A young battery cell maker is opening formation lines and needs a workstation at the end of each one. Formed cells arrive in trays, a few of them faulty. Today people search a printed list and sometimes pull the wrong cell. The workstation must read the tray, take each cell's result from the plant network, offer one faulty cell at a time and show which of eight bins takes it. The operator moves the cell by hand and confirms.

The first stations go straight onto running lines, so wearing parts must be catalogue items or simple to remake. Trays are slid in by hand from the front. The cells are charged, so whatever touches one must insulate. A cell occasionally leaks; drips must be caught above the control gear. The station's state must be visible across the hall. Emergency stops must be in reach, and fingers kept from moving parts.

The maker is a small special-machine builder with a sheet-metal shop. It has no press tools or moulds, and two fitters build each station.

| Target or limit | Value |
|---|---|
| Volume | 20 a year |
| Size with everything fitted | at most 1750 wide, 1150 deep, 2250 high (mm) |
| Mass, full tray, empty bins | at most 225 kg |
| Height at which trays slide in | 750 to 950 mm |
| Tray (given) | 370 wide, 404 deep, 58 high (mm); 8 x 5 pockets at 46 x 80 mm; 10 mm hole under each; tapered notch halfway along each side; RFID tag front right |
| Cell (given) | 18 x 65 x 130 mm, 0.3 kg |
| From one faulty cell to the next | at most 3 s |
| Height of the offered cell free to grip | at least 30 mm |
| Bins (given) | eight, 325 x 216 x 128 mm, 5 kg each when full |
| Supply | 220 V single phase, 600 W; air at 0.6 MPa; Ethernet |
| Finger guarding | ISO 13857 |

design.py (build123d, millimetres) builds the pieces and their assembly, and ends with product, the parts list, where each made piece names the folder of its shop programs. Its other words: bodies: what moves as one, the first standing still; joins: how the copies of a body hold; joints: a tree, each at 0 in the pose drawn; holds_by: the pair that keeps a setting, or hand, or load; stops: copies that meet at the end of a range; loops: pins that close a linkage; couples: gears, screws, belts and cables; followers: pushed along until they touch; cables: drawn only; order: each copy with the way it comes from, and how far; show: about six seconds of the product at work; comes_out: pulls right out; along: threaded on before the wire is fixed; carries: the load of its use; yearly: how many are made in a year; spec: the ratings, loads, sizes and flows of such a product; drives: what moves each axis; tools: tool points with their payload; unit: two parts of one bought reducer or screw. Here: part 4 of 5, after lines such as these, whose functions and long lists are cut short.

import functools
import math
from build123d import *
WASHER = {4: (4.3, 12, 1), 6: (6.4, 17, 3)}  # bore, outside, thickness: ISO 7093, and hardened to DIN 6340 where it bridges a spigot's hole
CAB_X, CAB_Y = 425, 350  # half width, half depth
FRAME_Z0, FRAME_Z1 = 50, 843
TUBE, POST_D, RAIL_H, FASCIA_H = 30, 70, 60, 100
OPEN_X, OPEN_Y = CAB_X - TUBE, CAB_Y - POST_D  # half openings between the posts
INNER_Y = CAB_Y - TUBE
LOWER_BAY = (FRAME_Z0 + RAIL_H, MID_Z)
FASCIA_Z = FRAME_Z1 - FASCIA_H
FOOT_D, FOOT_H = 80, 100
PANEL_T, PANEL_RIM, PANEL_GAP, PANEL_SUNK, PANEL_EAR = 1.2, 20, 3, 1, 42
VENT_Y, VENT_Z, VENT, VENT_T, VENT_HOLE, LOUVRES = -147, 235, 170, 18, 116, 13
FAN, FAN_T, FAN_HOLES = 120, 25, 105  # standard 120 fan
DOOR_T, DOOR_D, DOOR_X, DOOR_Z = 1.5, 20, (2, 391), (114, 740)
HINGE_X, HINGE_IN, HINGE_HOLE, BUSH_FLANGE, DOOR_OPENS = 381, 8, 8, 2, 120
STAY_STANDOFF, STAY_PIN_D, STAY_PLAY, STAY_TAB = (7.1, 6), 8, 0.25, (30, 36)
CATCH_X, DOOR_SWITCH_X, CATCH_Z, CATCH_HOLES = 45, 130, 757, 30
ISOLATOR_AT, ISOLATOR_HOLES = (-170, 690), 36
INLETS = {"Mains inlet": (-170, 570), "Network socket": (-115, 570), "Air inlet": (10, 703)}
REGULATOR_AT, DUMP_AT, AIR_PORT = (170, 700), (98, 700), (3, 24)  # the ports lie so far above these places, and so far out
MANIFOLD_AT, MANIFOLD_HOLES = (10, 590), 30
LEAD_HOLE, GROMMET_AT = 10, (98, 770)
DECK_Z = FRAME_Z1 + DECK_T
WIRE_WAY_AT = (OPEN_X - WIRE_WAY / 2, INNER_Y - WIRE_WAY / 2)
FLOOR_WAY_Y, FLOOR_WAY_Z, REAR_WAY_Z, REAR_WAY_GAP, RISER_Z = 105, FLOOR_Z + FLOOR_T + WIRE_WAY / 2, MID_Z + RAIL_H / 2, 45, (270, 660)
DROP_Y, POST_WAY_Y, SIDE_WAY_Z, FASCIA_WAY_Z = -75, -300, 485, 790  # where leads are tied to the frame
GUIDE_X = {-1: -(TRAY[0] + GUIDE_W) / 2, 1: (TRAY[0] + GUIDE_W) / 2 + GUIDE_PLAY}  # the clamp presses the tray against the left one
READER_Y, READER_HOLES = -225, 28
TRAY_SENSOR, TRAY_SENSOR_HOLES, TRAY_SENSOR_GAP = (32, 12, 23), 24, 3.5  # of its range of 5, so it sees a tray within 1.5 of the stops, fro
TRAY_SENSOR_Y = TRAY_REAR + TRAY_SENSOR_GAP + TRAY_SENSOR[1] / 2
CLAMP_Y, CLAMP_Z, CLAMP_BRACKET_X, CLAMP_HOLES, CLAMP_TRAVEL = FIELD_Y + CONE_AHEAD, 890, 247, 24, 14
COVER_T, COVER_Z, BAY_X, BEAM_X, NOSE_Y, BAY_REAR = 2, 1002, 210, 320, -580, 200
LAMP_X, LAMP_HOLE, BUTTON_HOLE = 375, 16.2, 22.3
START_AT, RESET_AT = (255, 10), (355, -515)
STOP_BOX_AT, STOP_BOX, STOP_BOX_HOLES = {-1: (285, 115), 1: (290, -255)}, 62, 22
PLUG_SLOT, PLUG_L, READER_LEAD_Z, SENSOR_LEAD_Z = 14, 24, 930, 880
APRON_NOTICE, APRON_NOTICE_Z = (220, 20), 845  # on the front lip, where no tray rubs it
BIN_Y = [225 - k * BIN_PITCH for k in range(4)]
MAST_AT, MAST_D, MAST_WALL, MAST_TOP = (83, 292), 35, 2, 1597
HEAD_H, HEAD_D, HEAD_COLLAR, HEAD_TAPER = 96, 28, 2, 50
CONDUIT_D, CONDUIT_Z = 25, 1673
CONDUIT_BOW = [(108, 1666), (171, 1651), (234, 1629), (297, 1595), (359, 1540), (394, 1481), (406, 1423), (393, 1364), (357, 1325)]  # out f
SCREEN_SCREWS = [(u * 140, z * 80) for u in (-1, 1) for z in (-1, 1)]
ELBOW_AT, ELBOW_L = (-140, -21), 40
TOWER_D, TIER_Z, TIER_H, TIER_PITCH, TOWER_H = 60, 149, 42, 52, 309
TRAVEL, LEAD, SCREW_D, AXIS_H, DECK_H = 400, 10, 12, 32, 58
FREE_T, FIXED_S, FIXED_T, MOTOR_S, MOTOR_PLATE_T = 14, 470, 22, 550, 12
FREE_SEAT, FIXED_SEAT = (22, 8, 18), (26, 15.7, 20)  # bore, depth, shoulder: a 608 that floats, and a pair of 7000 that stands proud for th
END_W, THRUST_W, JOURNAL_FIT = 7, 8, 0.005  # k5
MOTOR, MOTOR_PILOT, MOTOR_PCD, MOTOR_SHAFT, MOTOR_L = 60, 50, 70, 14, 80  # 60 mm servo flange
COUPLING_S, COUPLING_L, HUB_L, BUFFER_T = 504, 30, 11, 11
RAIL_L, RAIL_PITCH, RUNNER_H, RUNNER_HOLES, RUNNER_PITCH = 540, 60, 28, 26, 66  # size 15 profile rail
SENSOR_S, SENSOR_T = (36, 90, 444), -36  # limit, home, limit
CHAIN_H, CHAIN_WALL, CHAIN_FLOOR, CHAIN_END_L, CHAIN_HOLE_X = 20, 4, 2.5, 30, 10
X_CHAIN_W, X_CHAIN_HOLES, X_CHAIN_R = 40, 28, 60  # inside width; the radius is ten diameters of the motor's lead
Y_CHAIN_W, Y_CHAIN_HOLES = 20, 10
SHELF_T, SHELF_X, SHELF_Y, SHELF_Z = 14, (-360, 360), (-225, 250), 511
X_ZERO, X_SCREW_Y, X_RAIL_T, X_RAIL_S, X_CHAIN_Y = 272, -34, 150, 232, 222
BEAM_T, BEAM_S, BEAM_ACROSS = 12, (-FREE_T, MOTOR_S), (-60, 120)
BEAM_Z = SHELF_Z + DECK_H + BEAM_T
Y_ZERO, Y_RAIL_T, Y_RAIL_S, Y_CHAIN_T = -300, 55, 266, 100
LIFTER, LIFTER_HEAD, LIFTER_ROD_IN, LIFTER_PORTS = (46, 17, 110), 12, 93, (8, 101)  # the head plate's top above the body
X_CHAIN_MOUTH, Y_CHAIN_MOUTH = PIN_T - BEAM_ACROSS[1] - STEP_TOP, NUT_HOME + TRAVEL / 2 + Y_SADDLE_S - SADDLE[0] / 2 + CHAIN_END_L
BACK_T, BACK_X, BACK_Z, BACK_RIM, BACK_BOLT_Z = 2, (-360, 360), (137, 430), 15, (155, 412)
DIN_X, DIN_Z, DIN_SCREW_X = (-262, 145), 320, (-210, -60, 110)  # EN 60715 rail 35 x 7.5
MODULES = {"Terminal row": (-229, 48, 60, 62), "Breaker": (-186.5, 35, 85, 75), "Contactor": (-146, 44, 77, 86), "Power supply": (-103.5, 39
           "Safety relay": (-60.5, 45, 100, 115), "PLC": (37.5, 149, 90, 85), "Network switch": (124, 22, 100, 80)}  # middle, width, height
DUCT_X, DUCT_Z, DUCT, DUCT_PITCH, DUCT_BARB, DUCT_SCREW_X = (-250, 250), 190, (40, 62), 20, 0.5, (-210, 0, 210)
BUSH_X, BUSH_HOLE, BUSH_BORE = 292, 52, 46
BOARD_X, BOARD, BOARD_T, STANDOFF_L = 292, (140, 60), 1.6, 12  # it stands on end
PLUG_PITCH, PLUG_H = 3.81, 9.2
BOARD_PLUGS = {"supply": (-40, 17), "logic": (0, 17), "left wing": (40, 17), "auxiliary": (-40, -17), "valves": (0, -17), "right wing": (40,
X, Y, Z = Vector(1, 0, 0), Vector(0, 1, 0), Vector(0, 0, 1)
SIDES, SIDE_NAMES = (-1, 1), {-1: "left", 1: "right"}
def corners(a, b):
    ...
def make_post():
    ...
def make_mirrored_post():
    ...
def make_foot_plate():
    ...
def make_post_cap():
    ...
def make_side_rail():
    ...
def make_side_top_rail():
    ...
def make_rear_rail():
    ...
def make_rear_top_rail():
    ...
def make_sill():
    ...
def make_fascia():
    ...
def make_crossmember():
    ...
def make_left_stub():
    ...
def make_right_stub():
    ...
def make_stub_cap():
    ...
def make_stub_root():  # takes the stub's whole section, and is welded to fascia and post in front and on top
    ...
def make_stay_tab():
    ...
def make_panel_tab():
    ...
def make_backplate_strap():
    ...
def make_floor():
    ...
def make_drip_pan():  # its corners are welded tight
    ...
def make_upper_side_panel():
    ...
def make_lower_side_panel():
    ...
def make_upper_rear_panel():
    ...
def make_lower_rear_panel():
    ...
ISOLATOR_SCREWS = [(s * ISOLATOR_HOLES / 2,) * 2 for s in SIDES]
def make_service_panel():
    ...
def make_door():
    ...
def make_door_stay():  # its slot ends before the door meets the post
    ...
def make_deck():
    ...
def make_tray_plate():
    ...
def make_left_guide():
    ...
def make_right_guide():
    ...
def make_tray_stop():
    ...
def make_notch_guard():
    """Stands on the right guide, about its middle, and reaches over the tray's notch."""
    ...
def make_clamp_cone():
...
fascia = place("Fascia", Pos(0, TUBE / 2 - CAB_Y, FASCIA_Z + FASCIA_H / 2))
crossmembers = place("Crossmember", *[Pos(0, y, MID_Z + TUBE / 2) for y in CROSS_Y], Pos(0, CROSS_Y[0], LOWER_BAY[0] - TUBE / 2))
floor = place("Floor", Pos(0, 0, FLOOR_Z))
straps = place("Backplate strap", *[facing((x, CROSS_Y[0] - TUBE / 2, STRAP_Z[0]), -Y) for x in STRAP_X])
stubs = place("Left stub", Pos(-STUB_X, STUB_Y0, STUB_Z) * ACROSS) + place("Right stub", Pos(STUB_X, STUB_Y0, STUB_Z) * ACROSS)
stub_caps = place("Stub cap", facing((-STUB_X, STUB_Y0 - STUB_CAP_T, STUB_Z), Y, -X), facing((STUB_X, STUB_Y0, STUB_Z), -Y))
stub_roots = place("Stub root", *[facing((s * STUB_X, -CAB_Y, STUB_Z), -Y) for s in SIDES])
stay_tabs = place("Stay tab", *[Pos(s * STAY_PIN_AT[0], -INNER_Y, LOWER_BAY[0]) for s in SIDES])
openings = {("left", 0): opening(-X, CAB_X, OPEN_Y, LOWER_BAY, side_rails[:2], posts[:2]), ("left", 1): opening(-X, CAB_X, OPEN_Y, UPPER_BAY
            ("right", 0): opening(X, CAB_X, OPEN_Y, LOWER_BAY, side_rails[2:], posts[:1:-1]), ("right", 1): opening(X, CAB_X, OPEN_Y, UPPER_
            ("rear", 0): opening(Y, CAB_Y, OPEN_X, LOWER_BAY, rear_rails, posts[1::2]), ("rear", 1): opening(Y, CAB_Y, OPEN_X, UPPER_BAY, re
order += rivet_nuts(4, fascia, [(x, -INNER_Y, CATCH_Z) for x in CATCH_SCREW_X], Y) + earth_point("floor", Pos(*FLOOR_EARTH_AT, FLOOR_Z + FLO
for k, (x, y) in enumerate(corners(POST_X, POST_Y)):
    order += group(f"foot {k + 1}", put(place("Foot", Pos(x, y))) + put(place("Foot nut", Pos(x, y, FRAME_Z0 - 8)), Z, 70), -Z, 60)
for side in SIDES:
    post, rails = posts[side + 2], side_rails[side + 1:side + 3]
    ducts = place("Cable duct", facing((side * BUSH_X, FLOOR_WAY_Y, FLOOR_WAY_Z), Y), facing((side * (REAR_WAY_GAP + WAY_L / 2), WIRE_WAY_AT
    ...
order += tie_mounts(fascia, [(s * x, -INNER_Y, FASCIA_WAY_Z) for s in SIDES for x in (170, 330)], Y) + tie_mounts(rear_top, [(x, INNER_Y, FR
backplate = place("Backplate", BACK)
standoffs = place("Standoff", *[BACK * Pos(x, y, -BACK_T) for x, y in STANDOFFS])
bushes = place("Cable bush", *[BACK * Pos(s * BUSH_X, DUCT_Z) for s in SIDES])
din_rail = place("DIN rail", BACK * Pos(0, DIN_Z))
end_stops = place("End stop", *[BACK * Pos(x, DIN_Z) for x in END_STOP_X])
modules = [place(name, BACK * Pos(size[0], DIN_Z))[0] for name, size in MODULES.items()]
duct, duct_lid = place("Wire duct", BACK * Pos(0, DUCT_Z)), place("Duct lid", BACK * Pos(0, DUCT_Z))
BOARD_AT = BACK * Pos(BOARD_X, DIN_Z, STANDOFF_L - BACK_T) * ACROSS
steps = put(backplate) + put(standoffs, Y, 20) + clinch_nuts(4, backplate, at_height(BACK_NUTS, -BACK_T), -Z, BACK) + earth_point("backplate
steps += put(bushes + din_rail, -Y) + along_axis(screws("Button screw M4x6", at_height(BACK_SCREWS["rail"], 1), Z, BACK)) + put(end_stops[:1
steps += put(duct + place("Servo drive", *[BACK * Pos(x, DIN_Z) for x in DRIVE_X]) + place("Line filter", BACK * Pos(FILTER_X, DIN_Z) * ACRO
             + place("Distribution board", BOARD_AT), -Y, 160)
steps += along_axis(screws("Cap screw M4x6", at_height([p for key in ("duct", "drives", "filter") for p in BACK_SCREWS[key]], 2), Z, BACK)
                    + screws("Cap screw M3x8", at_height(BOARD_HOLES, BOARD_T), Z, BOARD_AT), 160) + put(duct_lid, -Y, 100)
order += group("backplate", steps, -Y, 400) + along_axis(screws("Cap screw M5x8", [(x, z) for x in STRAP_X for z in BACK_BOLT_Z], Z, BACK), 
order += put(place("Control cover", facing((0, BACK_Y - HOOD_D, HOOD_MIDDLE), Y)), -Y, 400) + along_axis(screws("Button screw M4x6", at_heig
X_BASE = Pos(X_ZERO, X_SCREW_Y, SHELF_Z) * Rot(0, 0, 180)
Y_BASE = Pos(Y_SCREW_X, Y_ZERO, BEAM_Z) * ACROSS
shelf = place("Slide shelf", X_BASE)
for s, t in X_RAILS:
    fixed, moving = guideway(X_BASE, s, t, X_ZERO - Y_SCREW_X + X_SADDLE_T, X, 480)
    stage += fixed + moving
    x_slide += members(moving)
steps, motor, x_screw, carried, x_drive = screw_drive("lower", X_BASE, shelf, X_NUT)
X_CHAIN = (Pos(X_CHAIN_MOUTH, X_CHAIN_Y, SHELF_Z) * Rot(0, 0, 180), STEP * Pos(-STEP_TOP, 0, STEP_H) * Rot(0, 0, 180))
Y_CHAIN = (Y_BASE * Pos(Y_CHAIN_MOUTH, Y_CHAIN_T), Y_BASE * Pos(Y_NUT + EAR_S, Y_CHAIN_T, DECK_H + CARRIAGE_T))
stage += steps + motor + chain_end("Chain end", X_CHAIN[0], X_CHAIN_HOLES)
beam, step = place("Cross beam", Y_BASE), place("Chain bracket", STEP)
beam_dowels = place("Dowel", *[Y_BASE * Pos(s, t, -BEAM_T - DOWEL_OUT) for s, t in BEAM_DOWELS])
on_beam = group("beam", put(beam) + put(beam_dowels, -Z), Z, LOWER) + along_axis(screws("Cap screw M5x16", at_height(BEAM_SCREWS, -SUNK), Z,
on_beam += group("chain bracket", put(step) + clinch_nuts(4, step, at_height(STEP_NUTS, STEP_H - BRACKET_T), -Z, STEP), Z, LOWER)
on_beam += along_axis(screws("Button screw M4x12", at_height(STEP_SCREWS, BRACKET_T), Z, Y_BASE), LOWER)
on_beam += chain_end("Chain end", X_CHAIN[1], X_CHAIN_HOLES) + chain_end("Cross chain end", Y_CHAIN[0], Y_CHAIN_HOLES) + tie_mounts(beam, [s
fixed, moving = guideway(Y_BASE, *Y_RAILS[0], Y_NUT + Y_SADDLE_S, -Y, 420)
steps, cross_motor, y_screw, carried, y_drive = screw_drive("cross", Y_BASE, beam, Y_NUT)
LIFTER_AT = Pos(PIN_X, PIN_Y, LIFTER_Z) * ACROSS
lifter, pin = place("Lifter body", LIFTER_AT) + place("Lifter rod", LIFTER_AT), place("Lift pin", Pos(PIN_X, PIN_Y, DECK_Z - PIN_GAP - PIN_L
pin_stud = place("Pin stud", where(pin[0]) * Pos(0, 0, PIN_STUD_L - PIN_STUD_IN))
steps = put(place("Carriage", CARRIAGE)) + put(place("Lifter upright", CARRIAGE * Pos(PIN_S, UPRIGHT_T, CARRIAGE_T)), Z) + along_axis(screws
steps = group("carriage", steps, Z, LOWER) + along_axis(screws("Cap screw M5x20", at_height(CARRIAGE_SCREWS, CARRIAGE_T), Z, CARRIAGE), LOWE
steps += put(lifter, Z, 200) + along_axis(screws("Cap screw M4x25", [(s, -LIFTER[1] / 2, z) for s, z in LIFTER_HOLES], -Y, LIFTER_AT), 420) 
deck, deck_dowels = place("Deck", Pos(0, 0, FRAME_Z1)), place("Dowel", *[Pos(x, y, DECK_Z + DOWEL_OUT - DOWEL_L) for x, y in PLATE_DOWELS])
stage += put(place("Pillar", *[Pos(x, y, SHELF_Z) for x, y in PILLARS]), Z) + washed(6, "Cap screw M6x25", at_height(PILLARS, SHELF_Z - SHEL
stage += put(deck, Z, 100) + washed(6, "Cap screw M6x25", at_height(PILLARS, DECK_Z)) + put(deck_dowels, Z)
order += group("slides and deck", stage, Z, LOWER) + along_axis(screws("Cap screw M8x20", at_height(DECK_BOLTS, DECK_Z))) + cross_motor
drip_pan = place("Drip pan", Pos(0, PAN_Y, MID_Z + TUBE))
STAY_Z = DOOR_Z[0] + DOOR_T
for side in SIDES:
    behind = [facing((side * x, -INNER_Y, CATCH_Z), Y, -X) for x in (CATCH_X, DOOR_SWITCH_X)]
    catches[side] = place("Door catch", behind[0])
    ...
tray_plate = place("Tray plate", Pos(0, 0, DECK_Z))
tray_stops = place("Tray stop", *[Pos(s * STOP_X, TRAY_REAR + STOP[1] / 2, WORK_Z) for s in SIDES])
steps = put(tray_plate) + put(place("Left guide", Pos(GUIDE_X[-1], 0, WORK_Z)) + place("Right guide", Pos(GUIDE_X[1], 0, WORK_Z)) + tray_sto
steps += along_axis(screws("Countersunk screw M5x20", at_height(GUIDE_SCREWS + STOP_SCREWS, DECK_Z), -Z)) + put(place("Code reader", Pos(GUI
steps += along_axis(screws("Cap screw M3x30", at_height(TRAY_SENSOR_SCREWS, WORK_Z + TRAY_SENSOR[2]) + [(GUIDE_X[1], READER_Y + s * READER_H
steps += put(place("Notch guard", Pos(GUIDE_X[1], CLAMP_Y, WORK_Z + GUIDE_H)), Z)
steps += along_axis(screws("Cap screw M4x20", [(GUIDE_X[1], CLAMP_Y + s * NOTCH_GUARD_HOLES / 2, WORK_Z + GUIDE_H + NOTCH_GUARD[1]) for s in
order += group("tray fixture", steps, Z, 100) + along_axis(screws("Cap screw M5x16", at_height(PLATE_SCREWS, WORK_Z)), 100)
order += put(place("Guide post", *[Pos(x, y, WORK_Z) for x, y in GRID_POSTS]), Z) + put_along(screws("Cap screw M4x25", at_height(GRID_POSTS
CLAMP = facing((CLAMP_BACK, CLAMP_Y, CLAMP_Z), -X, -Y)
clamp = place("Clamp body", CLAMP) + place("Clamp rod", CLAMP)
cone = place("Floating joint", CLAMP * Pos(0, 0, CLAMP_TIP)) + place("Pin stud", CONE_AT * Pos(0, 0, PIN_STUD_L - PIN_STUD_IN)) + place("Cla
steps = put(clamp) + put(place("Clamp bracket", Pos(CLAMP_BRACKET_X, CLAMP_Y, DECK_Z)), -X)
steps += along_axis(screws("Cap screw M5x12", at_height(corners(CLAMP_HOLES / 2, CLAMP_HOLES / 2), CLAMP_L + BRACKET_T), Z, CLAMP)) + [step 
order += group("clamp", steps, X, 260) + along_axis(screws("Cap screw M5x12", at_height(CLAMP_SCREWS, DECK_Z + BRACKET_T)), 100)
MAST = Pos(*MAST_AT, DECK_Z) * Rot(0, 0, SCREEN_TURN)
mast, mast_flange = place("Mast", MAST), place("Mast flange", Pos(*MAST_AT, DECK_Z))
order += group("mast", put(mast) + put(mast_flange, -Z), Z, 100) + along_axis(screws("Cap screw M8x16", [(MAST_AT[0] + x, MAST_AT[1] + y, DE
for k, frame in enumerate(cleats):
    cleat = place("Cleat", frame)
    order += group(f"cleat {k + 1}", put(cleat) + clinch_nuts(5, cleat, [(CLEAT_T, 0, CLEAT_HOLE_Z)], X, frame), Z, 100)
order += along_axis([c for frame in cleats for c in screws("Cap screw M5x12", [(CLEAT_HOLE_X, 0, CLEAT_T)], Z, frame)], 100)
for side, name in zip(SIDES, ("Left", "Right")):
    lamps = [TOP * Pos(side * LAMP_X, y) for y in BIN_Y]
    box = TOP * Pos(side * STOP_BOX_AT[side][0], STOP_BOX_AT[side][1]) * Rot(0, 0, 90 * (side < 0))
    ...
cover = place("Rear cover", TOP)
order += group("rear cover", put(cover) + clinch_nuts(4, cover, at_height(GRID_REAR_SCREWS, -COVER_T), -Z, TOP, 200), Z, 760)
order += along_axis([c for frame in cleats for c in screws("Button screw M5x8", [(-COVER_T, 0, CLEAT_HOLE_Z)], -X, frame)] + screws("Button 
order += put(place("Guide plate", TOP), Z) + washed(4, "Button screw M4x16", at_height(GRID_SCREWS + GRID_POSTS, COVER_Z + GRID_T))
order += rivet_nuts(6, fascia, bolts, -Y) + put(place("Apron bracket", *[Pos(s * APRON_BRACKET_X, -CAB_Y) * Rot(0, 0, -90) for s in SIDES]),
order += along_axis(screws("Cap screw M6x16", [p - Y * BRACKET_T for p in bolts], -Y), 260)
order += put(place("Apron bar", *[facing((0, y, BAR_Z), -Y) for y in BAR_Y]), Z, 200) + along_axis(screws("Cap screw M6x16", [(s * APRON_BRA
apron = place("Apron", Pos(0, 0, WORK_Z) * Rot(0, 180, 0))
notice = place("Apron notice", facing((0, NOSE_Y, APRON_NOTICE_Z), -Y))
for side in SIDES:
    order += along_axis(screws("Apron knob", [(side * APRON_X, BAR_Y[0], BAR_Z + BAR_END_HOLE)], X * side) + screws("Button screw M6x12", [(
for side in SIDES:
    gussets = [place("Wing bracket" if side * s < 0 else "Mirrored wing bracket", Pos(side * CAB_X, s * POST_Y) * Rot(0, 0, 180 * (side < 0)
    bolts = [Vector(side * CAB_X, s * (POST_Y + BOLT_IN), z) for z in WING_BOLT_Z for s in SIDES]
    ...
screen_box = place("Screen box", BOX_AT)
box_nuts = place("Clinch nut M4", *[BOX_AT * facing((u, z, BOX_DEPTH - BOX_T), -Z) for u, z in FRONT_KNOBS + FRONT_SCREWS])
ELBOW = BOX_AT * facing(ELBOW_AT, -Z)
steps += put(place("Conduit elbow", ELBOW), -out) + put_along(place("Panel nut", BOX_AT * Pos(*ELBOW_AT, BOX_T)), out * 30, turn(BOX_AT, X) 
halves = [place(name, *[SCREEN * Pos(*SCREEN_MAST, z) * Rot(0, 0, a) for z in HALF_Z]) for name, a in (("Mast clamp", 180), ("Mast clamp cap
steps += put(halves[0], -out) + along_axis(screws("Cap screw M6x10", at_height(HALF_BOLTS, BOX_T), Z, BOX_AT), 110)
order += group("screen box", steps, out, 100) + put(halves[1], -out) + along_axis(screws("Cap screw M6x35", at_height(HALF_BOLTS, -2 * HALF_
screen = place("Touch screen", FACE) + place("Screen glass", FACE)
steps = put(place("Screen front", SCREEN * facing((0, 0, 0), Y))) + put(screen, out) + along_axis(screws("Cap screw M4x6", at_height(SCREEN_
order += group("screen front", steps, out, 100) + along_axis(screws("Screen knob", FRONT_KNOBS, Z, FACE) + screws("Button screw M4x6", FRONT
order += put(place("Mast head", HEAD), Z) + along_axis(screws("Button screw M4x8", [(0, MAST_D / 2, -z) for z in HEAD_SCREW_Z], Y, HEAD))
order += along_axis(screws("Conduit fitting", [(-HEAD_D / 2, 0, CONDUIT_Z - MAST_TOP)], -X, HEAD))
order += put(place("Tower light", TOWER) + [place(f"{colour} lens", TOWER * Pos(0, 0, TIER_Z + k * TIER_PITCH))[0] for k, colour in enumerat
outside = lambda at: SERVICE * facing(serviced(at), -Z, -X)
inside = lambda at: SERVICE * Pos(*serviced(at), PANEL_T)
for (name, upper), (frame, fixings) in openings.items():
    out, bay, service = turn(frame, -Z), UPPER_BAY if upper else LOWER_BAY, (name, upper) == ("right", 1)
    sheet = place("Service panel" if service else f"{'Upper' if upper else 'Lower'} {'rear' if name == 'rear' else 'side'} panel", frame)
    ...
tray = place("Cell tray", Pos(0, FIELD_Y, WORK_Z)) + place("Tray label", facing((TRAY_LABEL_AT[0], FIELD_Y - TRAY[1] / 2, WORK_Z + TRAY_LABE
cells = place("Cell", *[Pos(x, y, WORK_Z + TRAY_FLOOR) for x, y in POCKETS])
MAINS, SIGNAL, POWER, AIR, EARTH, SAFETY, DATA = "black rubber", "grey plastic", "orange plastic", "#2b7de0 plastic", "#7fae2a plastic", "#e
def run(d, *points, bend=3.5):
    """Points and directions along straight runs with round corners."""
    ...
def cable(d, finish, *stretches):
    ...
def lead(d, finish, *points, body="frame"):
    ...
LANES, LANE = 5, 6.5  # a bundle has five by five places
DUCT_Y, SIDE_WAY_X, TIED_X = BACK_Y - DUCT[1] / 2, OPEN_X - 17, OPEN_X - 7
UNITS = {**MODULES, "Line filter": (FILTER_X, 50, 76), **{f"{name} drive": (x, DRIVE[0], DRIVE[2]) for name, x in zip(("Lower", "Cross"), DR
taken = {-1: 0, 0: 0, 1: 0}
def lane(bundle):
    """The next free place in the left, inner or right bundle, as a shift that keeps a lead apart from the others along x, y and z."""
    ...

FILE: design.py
def terminal(unit, shift, pin=0):
    """From a unit's lower terminals down through a slot into the wire duct, or from a plug of the board to the duct's end."""
    y, z = DUCT_Y + shift.Y, DUCT_Z + shift.Z
    if unit in BOARD_PLUGS:
        plug, out = spot(BOARD_AT, BOARD_PLUGS[unit][0] + pin * PLUG_PITCH, BOARD_PLUGS[unit][1], BOARD_T + PLUG_H), y - 40
        return [plug, (plug.X, out, plug.Z), (plug.X, out, z + 55), (BUSH_X + shift.X, out, z)]
    middle, width, high = UNITS[unit][:3]
    slots = [x for x in range(-BACK_X[1], BACK_X[1], DUCT_PITCH) if abs(x - middle) < width / 2 - 3]
    x = slots[sum(taken.values()) % len(slots)]
    return [(x, y, DIN_Z - high / 2), (x, y, z - LANE / 2)]


def along_duct(unit, shift, pin=0):
    return terminal(unit, shift, pin) + [Vector(DUCT_X[1] + 10, DUCT_Y + shift.Y, DUCT_Z + shift.Z)] * (unit in BOARD_PLUGS)


def link(d, finish, a, b, pin=0):
    """A lead between two units of the control box."""
    shift = lane(0)
    lead(d, finish, *along_duct(a, shift, pin), *along_duct(b, shift)[::-1])


def wire(side, unit, way=(), pin=0):
    """From a unit of the control box through that side's bush, and on with its bundle along a way."""
    shift, x = lane(side), side * BUSH_X
    start = terminal(unit, shift) if side > 0 and unit in BOARD_PLUGS else [*along_duct(unit, shift, pin), Vector(x, DUCT_Y, DUCT_Z) + shift]
    return [*start, *[Vector(p) + shift for p in [(x, DROP_Y, DUCT_Z), *way]]]


def along_floor(side, y=WIRE_WAY_AT[1]):
    return [(side * BUSH_X, DROP_Y, FLOOR_WAY_Z), (side * BUSH_X, y, FLOOR_WAY_Z)]


def riser(side, z):
    return side * WIRE_WAY_AT[0], WIRE_WAY_AT[1], z


def rising(side, z):
    return [*along_floor(side), riser(side, FLOOR_WAY_Z), riser(side, z)]


def to_service(z):
    return [(SIDE_WAY_X, DROP_Y, DUCT_Z), (SIDE_WAY_X, DROP_Y, z)]


def up_front_post(side, unit, dy, z):
    start, x = wire(side, unit), side * TIED_X
    return [*start, (x, start[-1].Y, start[-1].Z), (x, POST_WAY_Y + dy, start[-1].Z), (x, POST_WAY_Y + dy, z)]


def onto_lug(name):
    end, beyond = lugs[name]
    return [beyond + (beyond - end), end]


# In the control box
for a, b in (("Breaker", "Line filter"), ("Line filter", "Contactor"), ("Line filter", "Power supply"), ("Contactor", "Lower drive"), ("Contactor", "Cross drive")):
    link(5, MAINS, a, b)
for a, b in (("supply", "Power supply"), ("logic", "PLC"), ("PLC", "Network switch"), ("PLC", "Lower drive"), ("PLC", "Cross drive")):
    link(4, SIGNAL, a, b)
link(3, SIGNAL, "auxiliary", "Safety relay", -1)
for unit in ("Contactor", "Lower drive", "Cross drive", "PLC"):
    link(4, SAFETY, "Safety relay", unit)
link(5, DATA, "Network switch", "PLC")
end, beyond = lugs["backplate"]
x, y, z = terminal("Terminal row", Vector())[0]
lead(3, EARTH, end, beyond, (x, y, end.Z), (x, y, z))

# Each side: lamps, stop box, door and panels
RUN_Z, LAMP_Z = 930, COVER_Z - 35

for side, name in SIDE_NAMES.items():
    x = side * LAMP_X
    lead(4, SIGNAL, *wire(side, f"{name} wing", rising(side, RUN_Z)), (x, BIN_Y[0] + 3, RUN_Z), (x, BIN_Y[0] + 3, LAMP_Z))
    for a, b in zip(BIN_Y, BIN_Y[1:]):
        lead(4, SIGNAL, (x, a - 3, LAMP_Z), (x, a - 3, RUN_Z), (x, b + 3, RUN_Z), (x, b + 3, LAMP_Z))
    x, y = side * STOP_BOX_AT[side][0], STOP_BOX_AT[side][1]
    lead(5, SAFETY, *wire(side, "Safety relay", rising(side, RUN_Z + 20)), (side * (LAMP_X - 35), y + 60, RUN_Z + 20), (x, y, RUN_Z + 20), (x, y, COVER_Z))
    x, y = side * DOOR_SWITCH_X, 7 - INNER_Y
    lead(4, SAFETY, *up_front_post(side, "Safety relay", 2, FASCIA_WAY_Z), (side * (TIED_X - 40), y, FASCIA_WAY_Z), (x, y, FASCIA_WAY_Z), (x, y, FASCIA_Z - 7))
    cable(3, EARTH, ("frame", run(3, *up_front_post(side, "Terminal row", -2, 280))), (f"{name} door", run(3, *lugs[side][::-1])))
    start, tail = wire(side, "Terminal row"), onto_lug((name, 0))
    lead(3, EARTH, *start, (side * SIDE_WAY_X, start[-1].Y, start[-1].Z), (side * SIDE_WAY_X, tail[0].Y, start[-1].Z), *tail)
    tail = onto_lug((name, 1))
    lead(3, EARTH, *wire(side, "Terminal row", rising(side, SIDE_WAY_Z)), *[(side * TIED_X, y, SIDE_WAY_Z) for y in (250, tail[0].Y + 35)], (side * TIED_X, tail[0].Y + 15, tail[0].Z + 5), *tail)
for upper, way in enumerate((along_floor(-1), rising(-1, REAR_WAY_Z))):
    tail = onto_lug(("rear", upper))
    lead(3, EARTH, *wire(-1, "Terminal row", way), *[(x, INNER_Y - 10, tail[0].Z + 3) for x in (-335 if upper else -200, tail[0].X - 30)], *tail)
tail = onto_lug("floor")
lead(3, EARTH, *wire(-1, "Terminal row", along_floor(-1, 280)), (tail[0].X - 10, 280, tail[0].Z), tail[0] - X * 10, tail[1])
FAN_X = PANEL_SUNK + PANEL_T + FAN_T / 2 - CAB_X
for k, finish in enumerate(("red plastic", "black plastic")):
    start = wire(-1, "auxiliary", pin=k + 0.5)
    lead(1.6, finish, *start, (FAN_X, DROP_Y + 10, DUCT_Z + 8 * k), (FAN_X, VENT_Y + FAN / 2, DUCT_Z + 8 * k))

# In the right cover
for (x, y), unit, finish in ((START_AT, "PLC", SIGNAL), (RESET_AT, "Safety relay", SAFETY)):
    lead(4, finish, *wire(1, unit, rising(1, RUN_Z - 15)), (LAMP_X - 20, y + 80, RUN_Z - 15), (x, y, RUN_Z - 15), (x, y, COVER_Z - 42))
lead(4, SIGNAL, *wire(1, "PLC", rising(1, READER_LEAD_Z)), (LAMP_X - 35, READER_Y, READER_LEAD_Z), (GUIDE_X[1] + 10 + PLUG_L, READER_Y, READER_LEAD_Z))
plug = TRAY_SENSOR_Y + TRAY_SENSOR[1] / 2 + PLUG_L
under = [(x, plug + 15, z) for x, z in ((BAY_X + 80, SENSOR_LEAD_Z), (BAY_X + 30, DECK_Z + 3), (BAY_X - 30, DECK_Z + 3), (BAY_X - 70, SENSOR_LEAD_Z), (0, SENSOR_LEAD_Z))]
lead(3, SIGNAL, *wire(1, "PLC", rising(1, CLAMP_Z)), *under, (0, plug, SENSOR_LEAD_Z))
lead(3, SIGNAL, *wire(1, "PLC", rising(1, CLAMP_Z)), (CLAMP_BACK - 40, 150, CLAMP_Z), spot(CLAMP, -CLAMP_W / 2 - 4, 0, 40))

# The service panel
socket = lambda name, out=0: spot(outside(INLETS[name]), 0, 0, -26 - out)
lead(6, MAINS, socket("Mains inlet"), socket("Mains inlet", 24), spot(outside(ISOLATOR_AT), 0, -23, -50))
start = wire(1, "Breaker", to_service(ISOLATOR_AT[1]))
lead(6, MAINS, *start, (start[-1].X, ISOLATOR_AT[0] + 23, start[-1].Z))
lead(3, EARTH, *wire(1, "Terminal row", to_service(SHELF_Z + 25)), socket("Mains inlet", 20) - Z * 34, socket("Mains inlet", 20) - Z * 4, socket("Mains inlet") - Z * 4)
lead(5, DATA, *wire(1, "Network switch", to_service(INLETS["Network socket"][1] + 30)), socket("Network socket", 24), socket("Network socket"))
start = wire(1, "valves", to_service(MANIFOLD_AT[1]))
lead(4, SIGNAL, *start, (start[-1].X, MANIFOLD_AT[0] - 21, start[-1].Z))
for s, unit, finish in ((-1, "Safety relay", SAFETY), (1, "PLC", SIGNAL)):
    hole = lambda out: spot(outside(GROMMET_AT), 1.6 * s, 0, out)
    lead(3, finish, *wire(1, unit, to_service(GROMMET_AT[1])), hole(-44), hole(22), spot(outside(DUMP_AT), 10 * s, 38, 22))

# Air
lead(8, AIR, spot(outside(DUMP_AT), -40, *AIR_PORT), spot(outside(INLETS["Air inlet"]), 22, 0, AIR_PORT[1]))
lead(8, AIR, socket("Air inlet"), socket("Air inlet", 40), *[spot(inside(MANIFOLD_AT), 0, 38, z) for z in (65, 36)])


def hose(k, *way):
    """From a port of the manifold along the side rail to the rear post, and on with the bundle."""
    shift, port = lane(1), spot(inside(MANIFOLD_AT), -23, 10 * k - 20, 20)
    x, y, z = TIED_X - 5 - 5 * (k % 2), port.Y + 25 + 6 * k, SIDE_WAY_Z - 5 + 5 * (k // 2)
    return [port, (port.X, y, port.Z), (x, y, z), (x, 240, z), *[Vector(p) + shift for p in (riser(1, REAR_WAY_Z), *way)]]


for k, z in enumerate(CLAMP_PORTS):
    port = spot(CLAMP, 0, CLAMP_W / 2 + 10, z)
    lead(4, AIR, *hose(k, riser(1, RUN_Z + 15)), (port.X, 160, RUN_Z + 15), (port.X, port.Y, RUN_Z + 15), port)

# Up the mast, and through the conduit to the screen
aside = lambda u, z: spot(MAST, -u, 0, z - DECK_Z)
bow = [aside(HEAD_D / 2 + 22, CONDUIT_Z), *[aside(*p) for p in CONDUIT_BOW], spot(ELBOW, -ELBOW_L, 0, HALF_D)]
bow = [(p, turn(MAST, -X) if k == 0 else turn(MAST, X) if k == len(bow) - 1 else (bow[k + 1] - bow[k - 1]).normalized()) for k, p in enumerate(bow)]
cable(CONDUIT_D, "black plastic", ("frame", bow))


def up_mast(unit, k, across, top):
    x, y, _ = spot(MAST, *across, 0)
    z = FRAME_Z1 - TUBE / 2 - 5 * k
    return [*wire(1, unit, rising(1, FRAME_Z1 - 18)), (OPEN_X - 70, INNER_Y - 7, z), (x + 60, INNER_Y - 7, z), (x, y, z), (x, y, top)]


lead(5, SIGNAL, *up_mast("PLC", 0, (3.4, 0), MAST_TOP + HEAD_H + 10))
for k, (s, unit, finish) in enumerate(((-1, "PLC", MAINS), (1, "Network switch", DATA)), 1):
    apart = turn(MAST, Y + Z) * 1.8 * s
    ends = run(5, bow[-1][0], spot(ELBOW, 0, 0, HALF_D), spot(ELBOW, 0, 0, -29), spot(ELBOW, 50, 0, -29), spot(ELBOW, 50, 0, -45), bend=3)
    cable(5, finish, ("frame", run(5, *up_mast(unit, k, (0, 2.6 * s), CONDUIT_Z + apart.Z), bow[0][0] + apart, bend=3)[:-1] + [(p + apart, way) for p, way in bow[:-1] + ends]))

# The lower slide's motor and switches
MOTOR_SOCKETS = ((6, POWER, MOTOR_S + 36, MOTOR / 2 + 12), (5, SIGNAL, MOTOR_S + MOTOR_L - 10, MOTOR / 2 + 6))
for k, (d, finish, s, h) in enumerate(MOTOR_SOCKETS):
    (x, y, z), beside, low, high = spot(X_BASE, s, 0, AXIS_H + h), 5 + 6 * k - TIED_X, SIDE_WAY_Z - 5, 615 - 12 * k
    lead(d, finish, *wire(-1, "Lower drive", rising(-1, SIDE_WAY_Z)), (beside, 240, low), (beside, y, low), (beside, y, high), (x, y, high), (x, y, z))
for k, s in enumerate(SENSOR_S):
    (x, y, z), beside, low = spot(X_BASE, s + 21, SENSOR_T, 2.5), SHELF_X[0] - 12 - 3.5 * k, SIDE_WAY_Z + 4
    run_y = y + 24 - 4 * k
    lead(3, SIGNAL, *wire(-1, "PLC", rising(-1, SIDE_WAY_Z)), (beside, 240, low), (beside, run_y, low), (beside, run_y, z), (x - 28, run_y, z), (x - 8, y, z), (x, y, z))

# Both drag chains: each is drawn as its two side bands, with the leads between them
LAY_H, CHAIN_RUN, DIVIDER = CHAIN_H / 2, TRAVEL / 4 + 10, 1.5  # the lower run at mid travel
SIZES = {"power": 6, "encoder": 5, "air 1": 4, "air 2": 4, "reeds": 3, "switch 1": 3, "switch 2": 3, "switch 3": 3}
LIFTER_LEADS = ("air 1", "air 2", "reeds")
CHAIN_FEED = (0, WIRE_WAY_AT[1], REAR_WAY_Z)
cross = lambda s, t, h: spot(Y_BASE, s, t, h)


def lay(ends, bodies, width, names):
    """Draws a chain's side bands, and gives each lead its place across it, with a tenth of play for a cable and a fifth for a hose."""
    for side in SIDES:
        across = side * (width + CHAIN_WALL) / 2
        cable(CHAIN_WALL, "black plastic", (bodies[0], run(CHAIN_WALL, *into(ends[0], across, 0))), (bodies[1], [(spot(ends[1], 0, across, LAY_H), turn(ends[1], -X))]))
    room = [DIVIDER if name == "divider" else SIZES[name] * (1.2 if name.startswith("air") else 1.1) for name in names]
    return {name: sum(room) / 2 - sum(room[:k]) - room[k] / 2 for k, name in enumerate(names)}


def into(end, across, behind):
    return [spot(end, -behind, across, LAY_H), spot(end, CHAIN_RUN, across, LAY_H)]


def out_of(end, across, behind):
    return [spot(end, 0, across, LAY_H), spot(end, -behind, across, LAY_H)]


X_LAY = lay(X_CHAIN, ("frame", "lower slide"), X_CHAIN_W, [*LIFTER_LEADS, "divider", "power", "divider", "encoder", "switch 1", "switch 2", "switch 3"])
Y_LAY = lay(Y_CHAIN, ("lower slide", "cross slide"), Y_CHAIN_W, LIFTER_LEADS)


def chained(name, finish, source, high, on_beam, on_carriage=()):
    """A lead through the lower chain, up to that height over the beam, and on through the cross chain if it serves the lifter."""
    foot, head = into(X_CHAIN[0], X_LAY[name], 0)[1], out_of(X_CHAIN[1], X_LAY[name], CHAIN_END_L + 26)
    x, y, _ = source[-1]
    stretches = [("frame", [*source, (x, y, foot.Z), (x, foot.Y, foot.Z), foot]), ("lower slide", [*head, (head[1].X, head[1].Y, BEAM_Z + high), *on_beam]), ("cross slide", on_carriage)]
    cable(SIZES[name], finish, *[(body, run(SIZES[name], *points)) for body, points in stretches if points])


to_chain = lambda unit: wire(-1, unit, [*rising(-1, REAR_WAY_Z), CHAIN_FEED])
for k, (name, (_, finish, s, h)) in enumerate(zip(("power", "encoder"), MOTOR_SOCKETS)):
    high = 120 + 8 * k
    chained(name, finish, to_chain("Cross drive"), high, [cross(s, 0, high), cross(s, 0, AXIS_H + h)])
for k, s in enumerate(SENSOR_S):
    name, t, high = f"switch {k + 1}", -57.5 + 3.2 * k, 84
    over = X_CHAIN_Y - Y_ZERO - X_LAY[name]
    chained(name, SIGNAL, to_chain("PLC"), high, [cross(over, t, high), cross(over, t, 2.5), cross(s + 49, t, 2.5), cross(s + 29, SENSOR_T, 2.5), cross(s + 21, SENSOR_T, 2.5)])
for k, (name, z) in enumerate(zip(LIFTER_LEADS, (*LIFTER_PORTS, LIFTER[2] / 2))):
    air, t, high, low, back = name != "reeds", BEAM_ACROSS[1] + 6.5, 110 + 5 * k, 2.5 + 4.5 * k, CHAIN_END_L + 25 + 5 * k
    on_beam = [cross(450 - 5 * k, t, high), cross(450 - 5 * k, t, low), cross(Y_CHAIN_MOUTH + 30, t, low), cross(Y_CHAIN_MOUTH - 10, t + 10, low), cross(Y_CHAIN_MOUTH - back, t + 10, low),
               *into(Y_CHAIN[0], Y_LAY[name], back)]
    port, head = spot(LIFTER_AT, -LIFTER[0] / 2 - 10 * air, 0, z), out_of(Y_CHAIN[1], Y_LAY[name], CHAIN_END_L + 16)
    x, y = port.X + (0, 6, -6)[k], port.Y - (26 if air else 36)
    chained(name, AIR if air else SIGNAL, hose(k + 2, CHAIN_FEED) if air else to_chain("PLC"), high, on_beam, [*head, (x, head[1].Y, head[1].Z), (x, y, head[1].Z), (x, y, port.Z), port])


def copies(name, piece):
    return [at * piece for at in places[name]]


if __name__ == "__main__":
    assembly = Compound(children=[
        *copies("Post", make_post()),  # Post
        *copies("Mirrored post", make_mirrored_post()),  # Mirrored post
        *copies("Foot plate", make_foot_plate()),  # Foot plate
        *copies("Post cap", make_post_cap()),  # Post cap
        *copies("Side rail", make_side_rail()),  # Side rail
        *copies("Side top rail", make_side_top_rail()),  # Side top rail
        *copies("Rear rail", make_rear_rail()),  # Rear rail
        *copies("Rear top rail", make_rear_top_rail()),  # Rear top rail
        *copies("Sill", make_sill()),  # Sill
        *copies("Fascia", make_fascia()),  # Fascia
        *copies("Crossmember", make_crossmember()),  # Crossmember
        *copies("Left stub", make_left_stub()),  # Left stub
        *copies("Right stub", make_right_stub()),  # Right stub
        *copies("Stub cap", make_stub_cap()),  # Stub cap
        *copies("Stub root", make_stub_root()),  # Stub root
        *copies("Stay tab", make_stay_tab()),  # Stay tab
        *copies("Panel tab", make_panel_tab()),  # Panel tab
        *copies("Backplate strap", make_backplate_strap()),  # Backplate strap
        *copies("Floor", make_floor()),  # Floor
        *copies("Upper side panel", make_upper_side_panel()),  # Upper side panel
        *copies("Lower side panel", make_lower_side_panel()),  # Lower side panel
        *copies("Upper rear panel", make_upper_rear_panel()),  # Upper rear panel
        *copies("Lower rear panel", make_lower_rear_panel()),  # Lower rear panel
        *copies("Service panel", make_service_panel()),  # Service panel
        *copies("Door", make_door()),  # Door
        *copies("Door stay", make_door_stay()),  # Door stay
        *copies("Left cover", make_left_cover()),  # Left cover
        *copies("Right cover", make_right_cover()),  # Right cover
        *copies("Rear cover", make_rear_cover()),  # Rear cover
        *copies("Screen box", make_screen_box()),  # Screen box
        *copies("Screen front", make_screen_front()),  # Screen front
        *copies("Apron bracket", make_apron_bracket()),  # Apron bracket
        *copies("Wing bracket", make_wing_bracket()),  # Wing bracket
        *copies("Mirrored wing bracket", make_mirrored_wing_bracket()),  # Mirrored wing bracket
        *copies("Wing", make_wing()),  # Wing
        *copies("Cleat", make_cleat()),  # Cleat
        *copies("Clamp bracket", make_clamp_bracket()),  # Clamp bracket
        *copies("Chain bracket", make_chain_bracket()),  # Chain bracket
        *copies("Retainer", make_retainer()),  # Retainer
        *copies("Sensor flag", make_sensor_flag()),  # Sensor flag
        *copies("Deck", make_deck()),  # Deck
        *copies("Apron bar", make_apron_bar()),  # Apron bar
        *copies("Mast clamp", make_mast_clamp()),  # Mast clamp
        *copies("Mast clamp cap", make_mast_clamp_cap()),  # Mast clamp cap
        *copies("Mast head", make_mast_head()),  # Mast head
        *copies("Slide shelf", make_slide_shelf()),  # Slide shelf
        *copies("Pillar", make_pillar()),  # Pillar
        *copies("Cross beam", make_cross_beam()),  # Cross beam
        *copies("Saddle", make_saddle()),  # Saddle
        *copies("Free block", make_free_block()),  # Free block
        *copies("Fixed block", make_fixed_block()),  # Fixed block
        *copies("Motor plate", make_motor_plate()),  # Motor plate
        *copies("Nut housing", make_nut_housing()),  # Nut housing
        *copies("Carriage", make_carriage()),  # Carriage
        *copies("Lifter upright", make_lifter_upright()),  # Lifter upright
        *copies("Wing rail", make_wing_rail()),  # Wing rail
        *copies("Wing end rail", make_wing_end_rail()),  # Wing end rail
        *copies("Apron", make_apron()),  # Apron
        *copies("Mast", make_mast()),  # Mast
        *copies("Mast flange", make_mast_flange()),  # Mast flange
        *copies("Screw cover", make_screw_cover()),  # Screw cover
        *copies("Clamp cone", make_clamp_cone()),  # Clamp cone
        *copies("Guide post", make_guide_post()),  # Guide post
        *copies("Left guide", make_left_guide()),  # Left guide
        *copies("Right guide", make_right_guide()),  # Right guide
        *copies("Tray stop", make_tray_stop()),  # Tray stop
        *copies("Notch guard", make_notch_guard()),  # Notch guard
        *copies("Lift pin", make_lift_pin()),  # Lift pin
        *copies("Tray plate", make_tray_plate()),  # Tray plate
        *copies("Guide plate", make_guide_plate()),  # Guide plate
        *copies("Backplate", make_backplate()),  # Backplate
        *copies("Control cover", make_control_cover()),  # Control cover
        *copies("Distribution board", make_distribution_board()),  # Distribution board
        *copies("Foot", make_foot()),  # Foot
        *copies("Foot nut", make_nut(16, 24, 8)),  # Foot nut
        *copies("Door pull", make_pull(DOOR_T)),  # Door pull
        *copies("Panel pull", make_pull(PANEL_T)),  # Panel pull
        *copies("Filter grille", make_grille()),  # Filter grille
        *copies("Fan", make_fan()),  # Fan
        *copies("Door catch", make_door_fitting(28)),  # Door catch
        *copies("Door switch", make_door_fitting(16)),  # Door switch
        *copies("Hinge screw", make_hinge_screw()),  # Hinge screw
        *copies("Hinge washer", make_ring(6.2, 12, DOOR_Z[0] - BUSH_FLANGE - LOWER_BAY[0])),  # Hinge washer
        *copies("Hinge bush", make_hinge_bush()),  # Hinge bush
        *copies("Stay standoff", make_ring(5, *STAY_STANDOFF)),  # Stay standoff
        *copies("Stay pin", make_stay_pin()),  # Stay pin
        *copies("Stay spacer", make_ring(8.2, 16, STAY_Z - LOWER_BAY[0])),  # Stay spacer
        *copies("Drip pan", make_drip_pan()),  # Drip pan
        *copies("Wing knob", make_wing_knob()),  # Wing knob
        *copies("Wing rest", make_wing_rest()),  # Wing rest
        *copies("Apron knob", make_knob(6, 12, 4, 22, 14)),  # Apron knob
        *copies("Apron notice", make_card(*APRON_NOTICE)),  # Apron notice
        *copies("Screen knob", make_knob(4, 6, 1, 15, 5)),  # Screen knob
        *copies("Bin", make_bin()),  # Bin
        *copies("Bin card", make_card(52, 28)),  # Bin card
        *copies("Cell tray", make_tray()),  # Cell tray
        *copies("Tray label", make_card(26, 14)),  # Tray label
        *copies("Cell", make_cell()),  # Cell
        *copies("Lamp body", make_lamp_body()),  # Lamp body
        *copies("Lamp lens", make_lamp_lens()),  # Lamp lens
        *copies("Lamp nut", make_nut(16, 24, 8)),  # Lamp nut
        *copies("Start button body", make_button_body()),  # Start button body
        *copies("Start button cap", make_button_cap(13)),  # Start button cap
        *copies("Reset button body", make_button_body()),  # Reset button body
        *copies("Reset button cap", make_button_cap(5)),  # Reset button cap
        *copies("Button nut", make_nut(22, 27, 6)),  # Button nut
        *copies("Stop box", make_stop_box()),  # Stop box
        *copies("Stop head", make_stop_head()),  # Stop head
        *copies("Tower light", make_tower_body()),  # Tower light
        *copies("Green lens", make_ring(TOWER_D - 8, TOWER_D + 1, TIER_H)),  # Green lens
        *copies("Amber lens", make_ring(TOWER_D - 8, TOWER_D + 1, TIER_H)),  # Amber lens
        *copies("Red lens", make_ring(TOWER_D - 8, TOWER_D + 1, TIER_H)),  # Red lens
        *copies("Touch screen", make_screen_body()),  # Touch screen
        *copies("Screen glass", make_screen_glass()),  # Screen glass

        *copies("Conduit fitting", make_conduit_fitting()),  # Conduit fitting
        *copies("Conduit elbow", make_conduit_elbow()),  # Conduit elbow
        *copies("Panel nut", make_nut(20, 30, 10)),  # Panel nut
        *copies("Mains inlet", make_bulkhead(25, 18, 19)),  # Mains inlet
        *copies("Network socket", make_bulkhead(22, 10, 16)),  # Network socket
        *copies("Air inlet", make_air_inlet()),  # Air inlet
        *copies("Isolator", make_isolator()),  # Isolator
        *copies("Isolator handle", make_isolator_handle()),  # Isolator handle
        *copies("Code reader", make_reader()),  # Code reader
        *copies("Tray sensor", make_tray_sensor()),  # Tray sensor
        *copies("Profile rail", make_rail()),  # Profile rail
        *copies("Runner block", make_runner()),  # Runner block
        *copies("Ball screw", make_ball_screw()),  # Ball screw
        *copies("Ball nut", make_ball_nut()),  # Ball nut
        *copies("Buffer ring", make_ring(14, 25, BUFFER_T)),  # Buffer ring
        *copies("Thrust bearing inner ring", make_ring(10, 15.1, THRUST_W)),  # Thrust bearing inner ring
        *copies("Thrust bearing outer ring", make_ring(15.3, FIXED_SEAT[0], THRUST_W)),  # Thrust bearing outer ring
        *copies("End bearing inner ring", make_ring(8, 12.5, END_W)),  # End bearing inner ring
        *copies("End bearing outer ring", make_ring(12.7, FREE_SEAT[0], END_W)),  # End bearing outer ring
        *copies("Lock nut", make_lock_nut()),  # Lock nut
        *copies("E-clip", make_e_clip()),  # E-clip
        *copies("Coupling", make_coupling()),  # Coupling
        *copies("Servo stator", make_motor_stator()),  # Servo stator
        *copies("Servo rotor", make_motor_rotor()),  # Servo rotor
        *copies("Proximity switch", make_proximity_switch()),  # Proximity switch
        *copies("Chain end", make_chain_end(X_CHAIN_W, X_CHAIN_HOLES)),  # Chain end
        *copies("Cross chain end", make_chain_end(Y_CHAIN_W, Y_CHAIN_HOLES)),  # Cross chain end
        *copies("Lifter body", make_lifter_body()),  # Lifter body
        *copies("Lifter rod", make_lifter_rod()),  # Lifter rod
        *copies("Clamp body", make_clamp_body()),  # Clamp body
        *copies("Clamp rod", make_clamp_rod()),  # Clamp rod
        *copies("Floating joint", make_floating_joint()),  # Floating joint
        *copies("DIN rail", make_din_rail()),  # DIN rail
        *copies("End stop", make_module(8, 46, 36)),  # End stop
        *copies("Terminal row", make_module(*MODULES["Terminal row"][1:])),  # Terminal row
        *copies("Breaker", make_module(*MODULES["Breaker"][1:])),  # Breaker
        *copies("Contactor", make_module(*MODULES["Contactor"][1:])),  # Contactor
        *copies("Power supply", make_module(*MODULES["Power supply"][1:])),  # Power supply
        *copies("Safety relay", make_module(*MODULES["Safety relay"][1:])),  # Safety relay
        *copies("PLC", make_module(*MODULES["PLC"][1:])),  # PLC
        *copies("Network switch", make_module(*MODULES["Network switch"][1:])),  # Network switch
        *copies("Wire duct", make_duct()),  # Wire duct
        *copies("Duct lid", make_duct_lid()),  # Duct lid
        *copies("Cable duct", make_cable_duct()),  # Cable duct
        *copies("Tie mount", make_tie_mount()),  # Tie mount
        *copies("Servo drive", make_servo_drive()),  # Servo drive
        *copies("Line filter", make_line_filter()),  # Line filter
        *copies("Valve manifold", make_manifold()),  # Valve manifold
        *copies("Dump valve", make_dump_valve()),  # Dump valve
        *copies("Filter regulator", make_regulator()),  # Filter regulator
        *copies("Earth lug", make_earth_lug()),  # Earth lug
        *copies("Earth stud", make_stud()),  # Earth stud
        *copies("Toothed washer", make_toothed_washer()),  # Toothed washer
        *copies("Earth nut", make_nut(5, 8, 4.7)),  # Earth nut
        *copies("Grommet", make_grommet(LEAD_HOLE, 7.3, PANEL_T)),  # Grommet
        *copies("Cable bush", make_grommet(BUSH_HOLE, BUSH_BORE, BACK_T)),  # Cable bush
        *copies("Standoff", make_ring(3, 4.2, STANDOFF_L)),  # Standoff
        *copies("Clinch nut M4", make_clinch_nut(4)),  # Clinch nut M4
        *copies("Clinch nut M5", make_clinch_nut(5)),  # Clinch nut M5
        *copies("Rivet nut M4", make_rivet_nut(4)),  # Rivet nut M4
        *copies("Rivet nut M5", make_rivet_nut(5)),  # Rivet nut M5
        *copies("Rivet nut M6", make_rivet_nut(6)),  # Rivet nut M6
        *copies("Washer M4", make_ring(*WASHER[4])),  # Washer M4
        *copies("Washer M6", make_ring(*WASHER[6])),  # Washer M6
        *copies("Pin stud", make_pin_stud()),  # Pin stud
        *copies("Dowel", make_dowel()),  # Dowel
        *copies("Countersunk screw M5x20", make_countersunk_screw()),  # Countersunk screw M5x20
        *copies("Button screw M4x6", make_button_screw(4, 6)),  # Button screw M4x6
        *copies("Button screw M4x8", make_button_screw(4, 8)),  # Button screw M4x8
        *copies("Button screw M4x12", make_button_screw(4, 12)),  # Button screw M4x12
        *copies("Button screw M4x16", make_button_screw(4, 16)),  # Button screw M4x16
        *copies("Button screw M5x6", make_button_screw(5, 6)),  # Button screw M5x6
        *copies("Button screw M5x8", make_button_screw(5, 8)),  # Button screw M5x8
        *copies("Button screw M6x12", make_button_screw(6, 12)),  # Button screw M6x12
        *copies("Cap screw M3x6", make_cap_screw(3, 6)),  # Cap screw M3x6
        *copies("Cap screw M3x8", make_cap_screw(3, 8)),  # Cap screw M3x8
        *copies("Cap screw M3x10", make_cap_screw(3, 10)),  # Cap screw M3x10
        *copies("Cap screw M3x12", make_cap_screw(3, 12)),  # Cap screw M3x12
        *copies("Cap screw M3x30", make_cap_screw(3, 30)),  # Cap screw M3x30
        *copies("Cap screw M4x6", make_cap_screw(4, 6)),  # Cap screw M4x6
        *copies("Cap screw M4x10", make_cap_screw(4, 10)),  # Cap screw M4x10
        *copies("Cap screw M4x12", make_cap_screw(4, 12)),  # Cap screw M4x12
        *copies("Cap screw M4x16", make_cap_screw(4, 16)),  # Cap screw M4x16
        *copies("Cap screw M4x20", make_cap_screw(4, 20)),  # Cap screw M4x20
        *copies("Cap screw M4x25", make_cap_screw(4, 25)),  # Cap screw M4x25
        *copies("Cap screw M4x35", make_cap_screw(4, 35)),  # Cap screw M4x35
        *copies("Cap screw M5x8", make_cap_screw(5, 8)),  # Cap screw M5x8
        *copies("Cap screw M5x12", make_cap_screw(5, 12)),  # Cap screw M5x12
        *copies("Cap screw M5x16", make_cap_screw(5, 16)),  # Cap screw M5x16
        *copies("Cap screw M5x20", make_cap_screw(5, 20)),  # Cap screw M5x20
        *copies("Cap screw M5x40", make_cap_screw(5, 40)),  # Cap screw M5x40
        *copies("Cap screw M6x10", make_cap_screw(6, 10)),  # Cap screw M6x10
        *copies("Cap screw M6x16", make_cap_screw(6, 16)),  # Cap screw M6x16
        *copies("Cap screw M6x25", make_cap_screw(6, 25)),  # Cap screw M6x25
        *copies("Cap screw M6x35", make_cap_screw(6, 35)),  # Cap screw M6x35
        *copies("Cap screw M8x16", make_cap_screw(8, 16)),  # Cap screw M8x16
        *copies("Cap screw M8x20", make_cap_screw(8, 20)),  # Cap screw M8x20
    ])

WHITE = "#e9ebf0 paint"


def made(material, finish, *names):
    return {name: {"folder": name.lower().replace(" ", "_"), "material": material, "finish": finish} for name in names}


def bought(what, finish=None, grams=None, *threads, **more):
    given = {"bought": what, "finish": finish, "grams": grams, "threads": [t for some in threads for t in some], **more}
    return {key: value for key, value in given.items() if value}


def thread(male, d, pitch, z0, z1, points=((0, 0),)):
    return [{"male": male, "d": d, "pitch": pitch, "from": [x, y, z0], "to": [x, y, z1]} for x, y in points]


BIN_UNIT, TRAY_UNIT = "stacking bin 325 x 216 x 128 with label card", "formation tray for 40 prismatic cells, with locating notches, a label and an RFID tag in its front right corner"
LAMP, STOP_UNIT = "LED pilot lamp 16 mm, red, 24 V 20 mA", "emergency stop button in guard box, 2 NC, 24 V"
START, RESET = "push button 22 mm, green, 1 NO, 24 V", "push button 22 mm, blue, 1 NO, 24 V"
TOWER_UNIT, SCREEN_UNIT = "LED tower light 60 mm, three tiers with buzzer, 24 V 5 W", "touch panel PC 12 inch with Ethernet, 24 V 25 W"
SCREW_UNIT, SERVO = "ball screw 12 x 10 with flange nut, ends machined", "AC servo motor 200 W 220 V, 0.64 Nm, 3000 rpm, 17-bit encoder"
THRUST = "angular contact ball bearing 7000, 10 x 26 x 8, sealed"
LIFTER_UNIT, CLAMP_UNIT = "guided air cylinder, bore 10, stroke 75, with reed switches", "compact air cylinder, bore 20, stroke 20, with reed switches"
DUCT_UNIT = "slotted wire duct 40 x 62 with lid"

pieces = {
    **made("mild steel S235", WHITE, "Post", "Mirrored post", "Foot plate", "Post cap", "Side rail", "Side top rail", "Rear rail", "Rear top rail", "Sill", "Fascia", "Crossmember", "Left stub", "Right stub", "Stub cap",
           "Stub root", "Stay tab", "Panel tab", "Backplate strap", "Apron bracket", "Wing bracket", "Mirrored wing bracket"),
    **made("steel DC01", WHITE, "Floor", "Upper side panel", "Lower side panel", "Upper rear panel", "Lower rear panel", "Service panel", "Door", "Left cover", "Right cover", "Rear cover", "Screen box", "Screen front"),
    **made("aluminium 5052-H32", WHITE, "Wing"),
    **made("steel DC01", "zinc steel", "Cleat", "Clamp bracket", "Chain bracket", "Retainer", "Sensor flag"),
    **made("mild steel S235", "zinc steel", "Door stay"),
    **made("aluminium 6061-T6", "anodised aluminium", "Deck", "Apron bar", "Mast clamp", "Mast clamp cap", "Mast head", "Slide shelf", "Pillar", "Cross beam", "Saddle", "Free block", "Fixed block", "Motor plate", "Nut housing", "Carriage", "Lifter upright", "Wing rail", "Wing end rail"),
    **made("stainless steel 304", "polished stainless steel", "Apron", "Mast", "Mast flange"),
    **made("stainless steel 304", "stainless steel", "Screw cover", "Clamp cone", "Guide post", "Drip pan"),
    **made("acetal (POM)", "black plastic", "Left guide", "Right guide", "Tray stop", "Notch guard"),
    **made("acetal (POM)", "white plastic", "Lift pin"),
    **made("phenolic laminate", "black plastic", "Tray plate"),
    **made("acrylic", "#b9b6dc plastic", "Guide plate"),
    **made("galvanised steel DX51D", "zinc steel", "Backplate", "Control cover"),
    **made("FR4", "green plastic", "Distribution board"),
    "Foot": bought("levelling foot M16, pad 80", "zinc steel", 330, thread(True, 16, 2, FOOT_H, 26)),
    "Foot nut": bought("ISO4035 M16"),
    "Door pull": bought("snap-in pocket pull 126 x 57 for 1.5 sheet", "#e2e4ea plastic", 30, material="ABS", inside="black plastic"),
    "Panel pull": bought("snap-in pocket pull 126 x 57 for 1.2 sheet", "#c4c7cb plastic", 30, material="ABS", inside="#303338 plastic"),
    "Filter grille": bought("louvred filter grille 170", "#c9c9c6 plastic", 160, thread(False, 4, 0.7, 0, 8, corners(FAN_HOLES / 2, FAN_HOLES / 2)), material="ABS"),
    "Fan": bought("fan 120 x 25 with finger guard, 24 V 3 W", "black plastic", 170, material="PBT-GF30"),
    "Door catch": bought("magnetic door catch 40 N", "grey plastic", 35),
    "Door switch": bought("safety door switch, 2 contacts, 5 overtravel, 24 V", "#d8b410 plastic", 40),
    "Hinge screw": bought("shoulder screw 6 x 6, M5 x 10 with locking patch", "stainless steel", None, thread(True, 5, 0.8, 0, -10), material="stainless steel 304"),
    "Hinge washer": bought("nylon washer 6.2 x 12 x 2", "white plastic", material="PA6"),
    "Hinge bush": bought("flanged plain bush 6 x 8, for sheet", "white plastic", material="acetal (POM)"),
    "Stay standoff": bought("STANDOFF M5x6"),
    "Stay pin": bought("shoulder screw 8 x 10, M6 x 11 with locking patch, class 12.9", "blackened steel", 13, thread(True, 6, 1, 0, -11)),
    "Stay spacer": bought("nylon spacer 8.2 x 16 x 5.5", "white plastic", material="PA6"),
    "Wing knob": bought("ball knob 22 with stud M5 x 8", "#d0500f plastic", 16, thread(True, 5, 0.8, 0, -8)),
    "Wing rest": bought("hexagon spacer 8 x 20 with stud M5 x 10", "blackened steel", 8, thread(True, 5, 0.8, 0, -10)),
    "Apron knob": bought("knurled knob 22 with stud M6 x 12", "black plastic", 12, thread(True, 6, 1, 0, -12)),
    "Apron notice": bought("self-adhesive notice 220 x 20: hold the tray until it is past this edge", "#e0c020 plastic", 4),
    "Screen knob": bought("thumb screw M4 x 6", "black plastic", 4, thread(True, 4, 0.7, 0, -6)),
    "Bin": bought(BIN_UNIT, "#1cc4ae plastic", 450, material="PP"),
    "Bin card": bought(BIN_UNIT, "white plastic", 1),
    "Cell tray": bought(TRAY_UNIT, "black plastic", 2400, material="PC-ABS V0", prop=True),
    "Tray label": bought(TRAY_UNIT, "white plastic", 1, prop=True),
    "Cell": bought("prismatic battery cell 18 x 65 x 130", "#dcdcea plastic", 300),
    "Lamp body": bought(LAMP, "chrome", 18, thread(True, 16, 1, 0, -14)),
    "Lamp lens": bought(LAMP, "#a80c30 plastic", 2),
    "Lamp nut": bought("ISO4035 M16x1"),
    "Start button body": bought(START, "chrome", 35, thread(True, 22, 1, 0, -14)),
    "Start button cap": bought(START, "#2f9e74 plastic", 3),
    "Reset button body": bought(RESET, "chrome", 35, thread(True, 22, 1, 0, -14)),
    "Reset button cap": bought(RESET, "#3a5a96 plastic", 2),
    "Button nut": bought("panel nut M22 x 1", "zinc steel", 10, thread(False, 22, 1, 0, 6)),
    "Stop box": bought(STOP_UNIT, "#f08a10 plastic", 90, thread(False, 4, 0.7, 0, 9, [(a, a) for a in (-STOP_BOX_HOLES, STOP_BOX_HOLES)]), material="PC"),
    "Stop head": bought(STOP_UNIT, "#c42212 plastic", 20),
    "Tower light": bought(TOWER_UNIT, "#ece9e0 plastic", 320, thread(True, 20, 1.5, 0, -9)),
    "Green lens": bought(TOWER_UNIT, "#14b43c plastic", 30),
    "Amber lens": bought(TOWER_UNIT, "#ee5a14 plastic", 30),
    "Red lens": bought(TOWER_UNIT, "#b00812 plastic", 30),
    "Touch screen": bought(SCREEN_UNIT, "#8d8f98 plastic", 2200, thread(False, 4, 0.7, 0, 6, SCREEN_SCREWS)),
    "Screen glass": bought(SCREEN_UNIT, "#363b4a plastic", 150),
    "Conduit fitting": bought("conduit fitting M16 for 25 conduit", "black plastic", 12, thread(True, 16, 1.5, 0, -7), material="PA6"),
    "Conduit elbow": bought("conduit elbow M20 for 25 conduit", "black plastic", 30, thread(True, 20, 1.5, 0, -13), material="PA6"),
    "Panel nut": bought("ISO4035 M20x1.5"),
    "Mains inlet": bought("mains inlet plug M20 with moulded lead, 250 V 16 A, 2 poles and earth", "black plastic", 30, thread(True, 20, 1.5, 0, -14)),
    "Network socket": bought("RJ45 bulkhead socket M20", "black plastic", 20, thread(True, 20, 1.5, 0, -14)),
    "Air inlet": bought("bulkhead push-in elbow M20 x 1.5, for 8 tube", "brass", 60, thread(True, 20, 1.5, 0, -14)),
    "Isolator": bought("mains isolator switch with screwed terminal shroud, 2 poles, 250 V 20 A", "grey plastic", 120, thread(False, 4, 0.7, 0, -12, ISOLATOR_SCREWS)),
    "Isolator handle": bought("lockable isolator handle", "#c42212 plastic", 40),
    "Code reader": bought("RFID read head, range 30, RS-485, 24 V 2 W", "black plastic", 40),
    "Tray sensor": bought("fixed-focus light sensor, range 5, 24 V", "black plastic", 15),
    "Profile rail": bought("profile rail size 15, 540 long", "steel", 780),
    "Runner block": bought("ball runner block size 15, with wipers", "steel", 180, thread(False, 4, 0.7, RUNNER_H, RUNNER_H - 5.5, corners(RUNNER_HOLES / 2, RUNNER_HOLES / 2))),
    "Ball screw": bought(SCREW_UNIT, "steel", 420, thread(True, 10, 1, COUPLING_S - 1, LOCK_S - 2)),
    "Ball nut": bought(SCREW_UNIT, "steel", 160),
    "Buffer ring": bought("urethane buffer ring 25 x 14 x 11", "#d9a441 rubber", 3, material="TPU"),
    "Thrust bearing inner ring": bought(THRUST, "steel", 6),
    "Thrust bearing outer ring": bought(THRUST, "steel", 13),
    "End bearing inner ring": bought("BEARING 608"),
    "End bearing outer ring": bought("BEARING 608"),
    "Lock nut": bought("self-locking bearing nut M10 x 1", "blackened steel", 8, thread(False, 10, 1, 0, 9)),
    "E-clip": bought("DIN6799 6"),
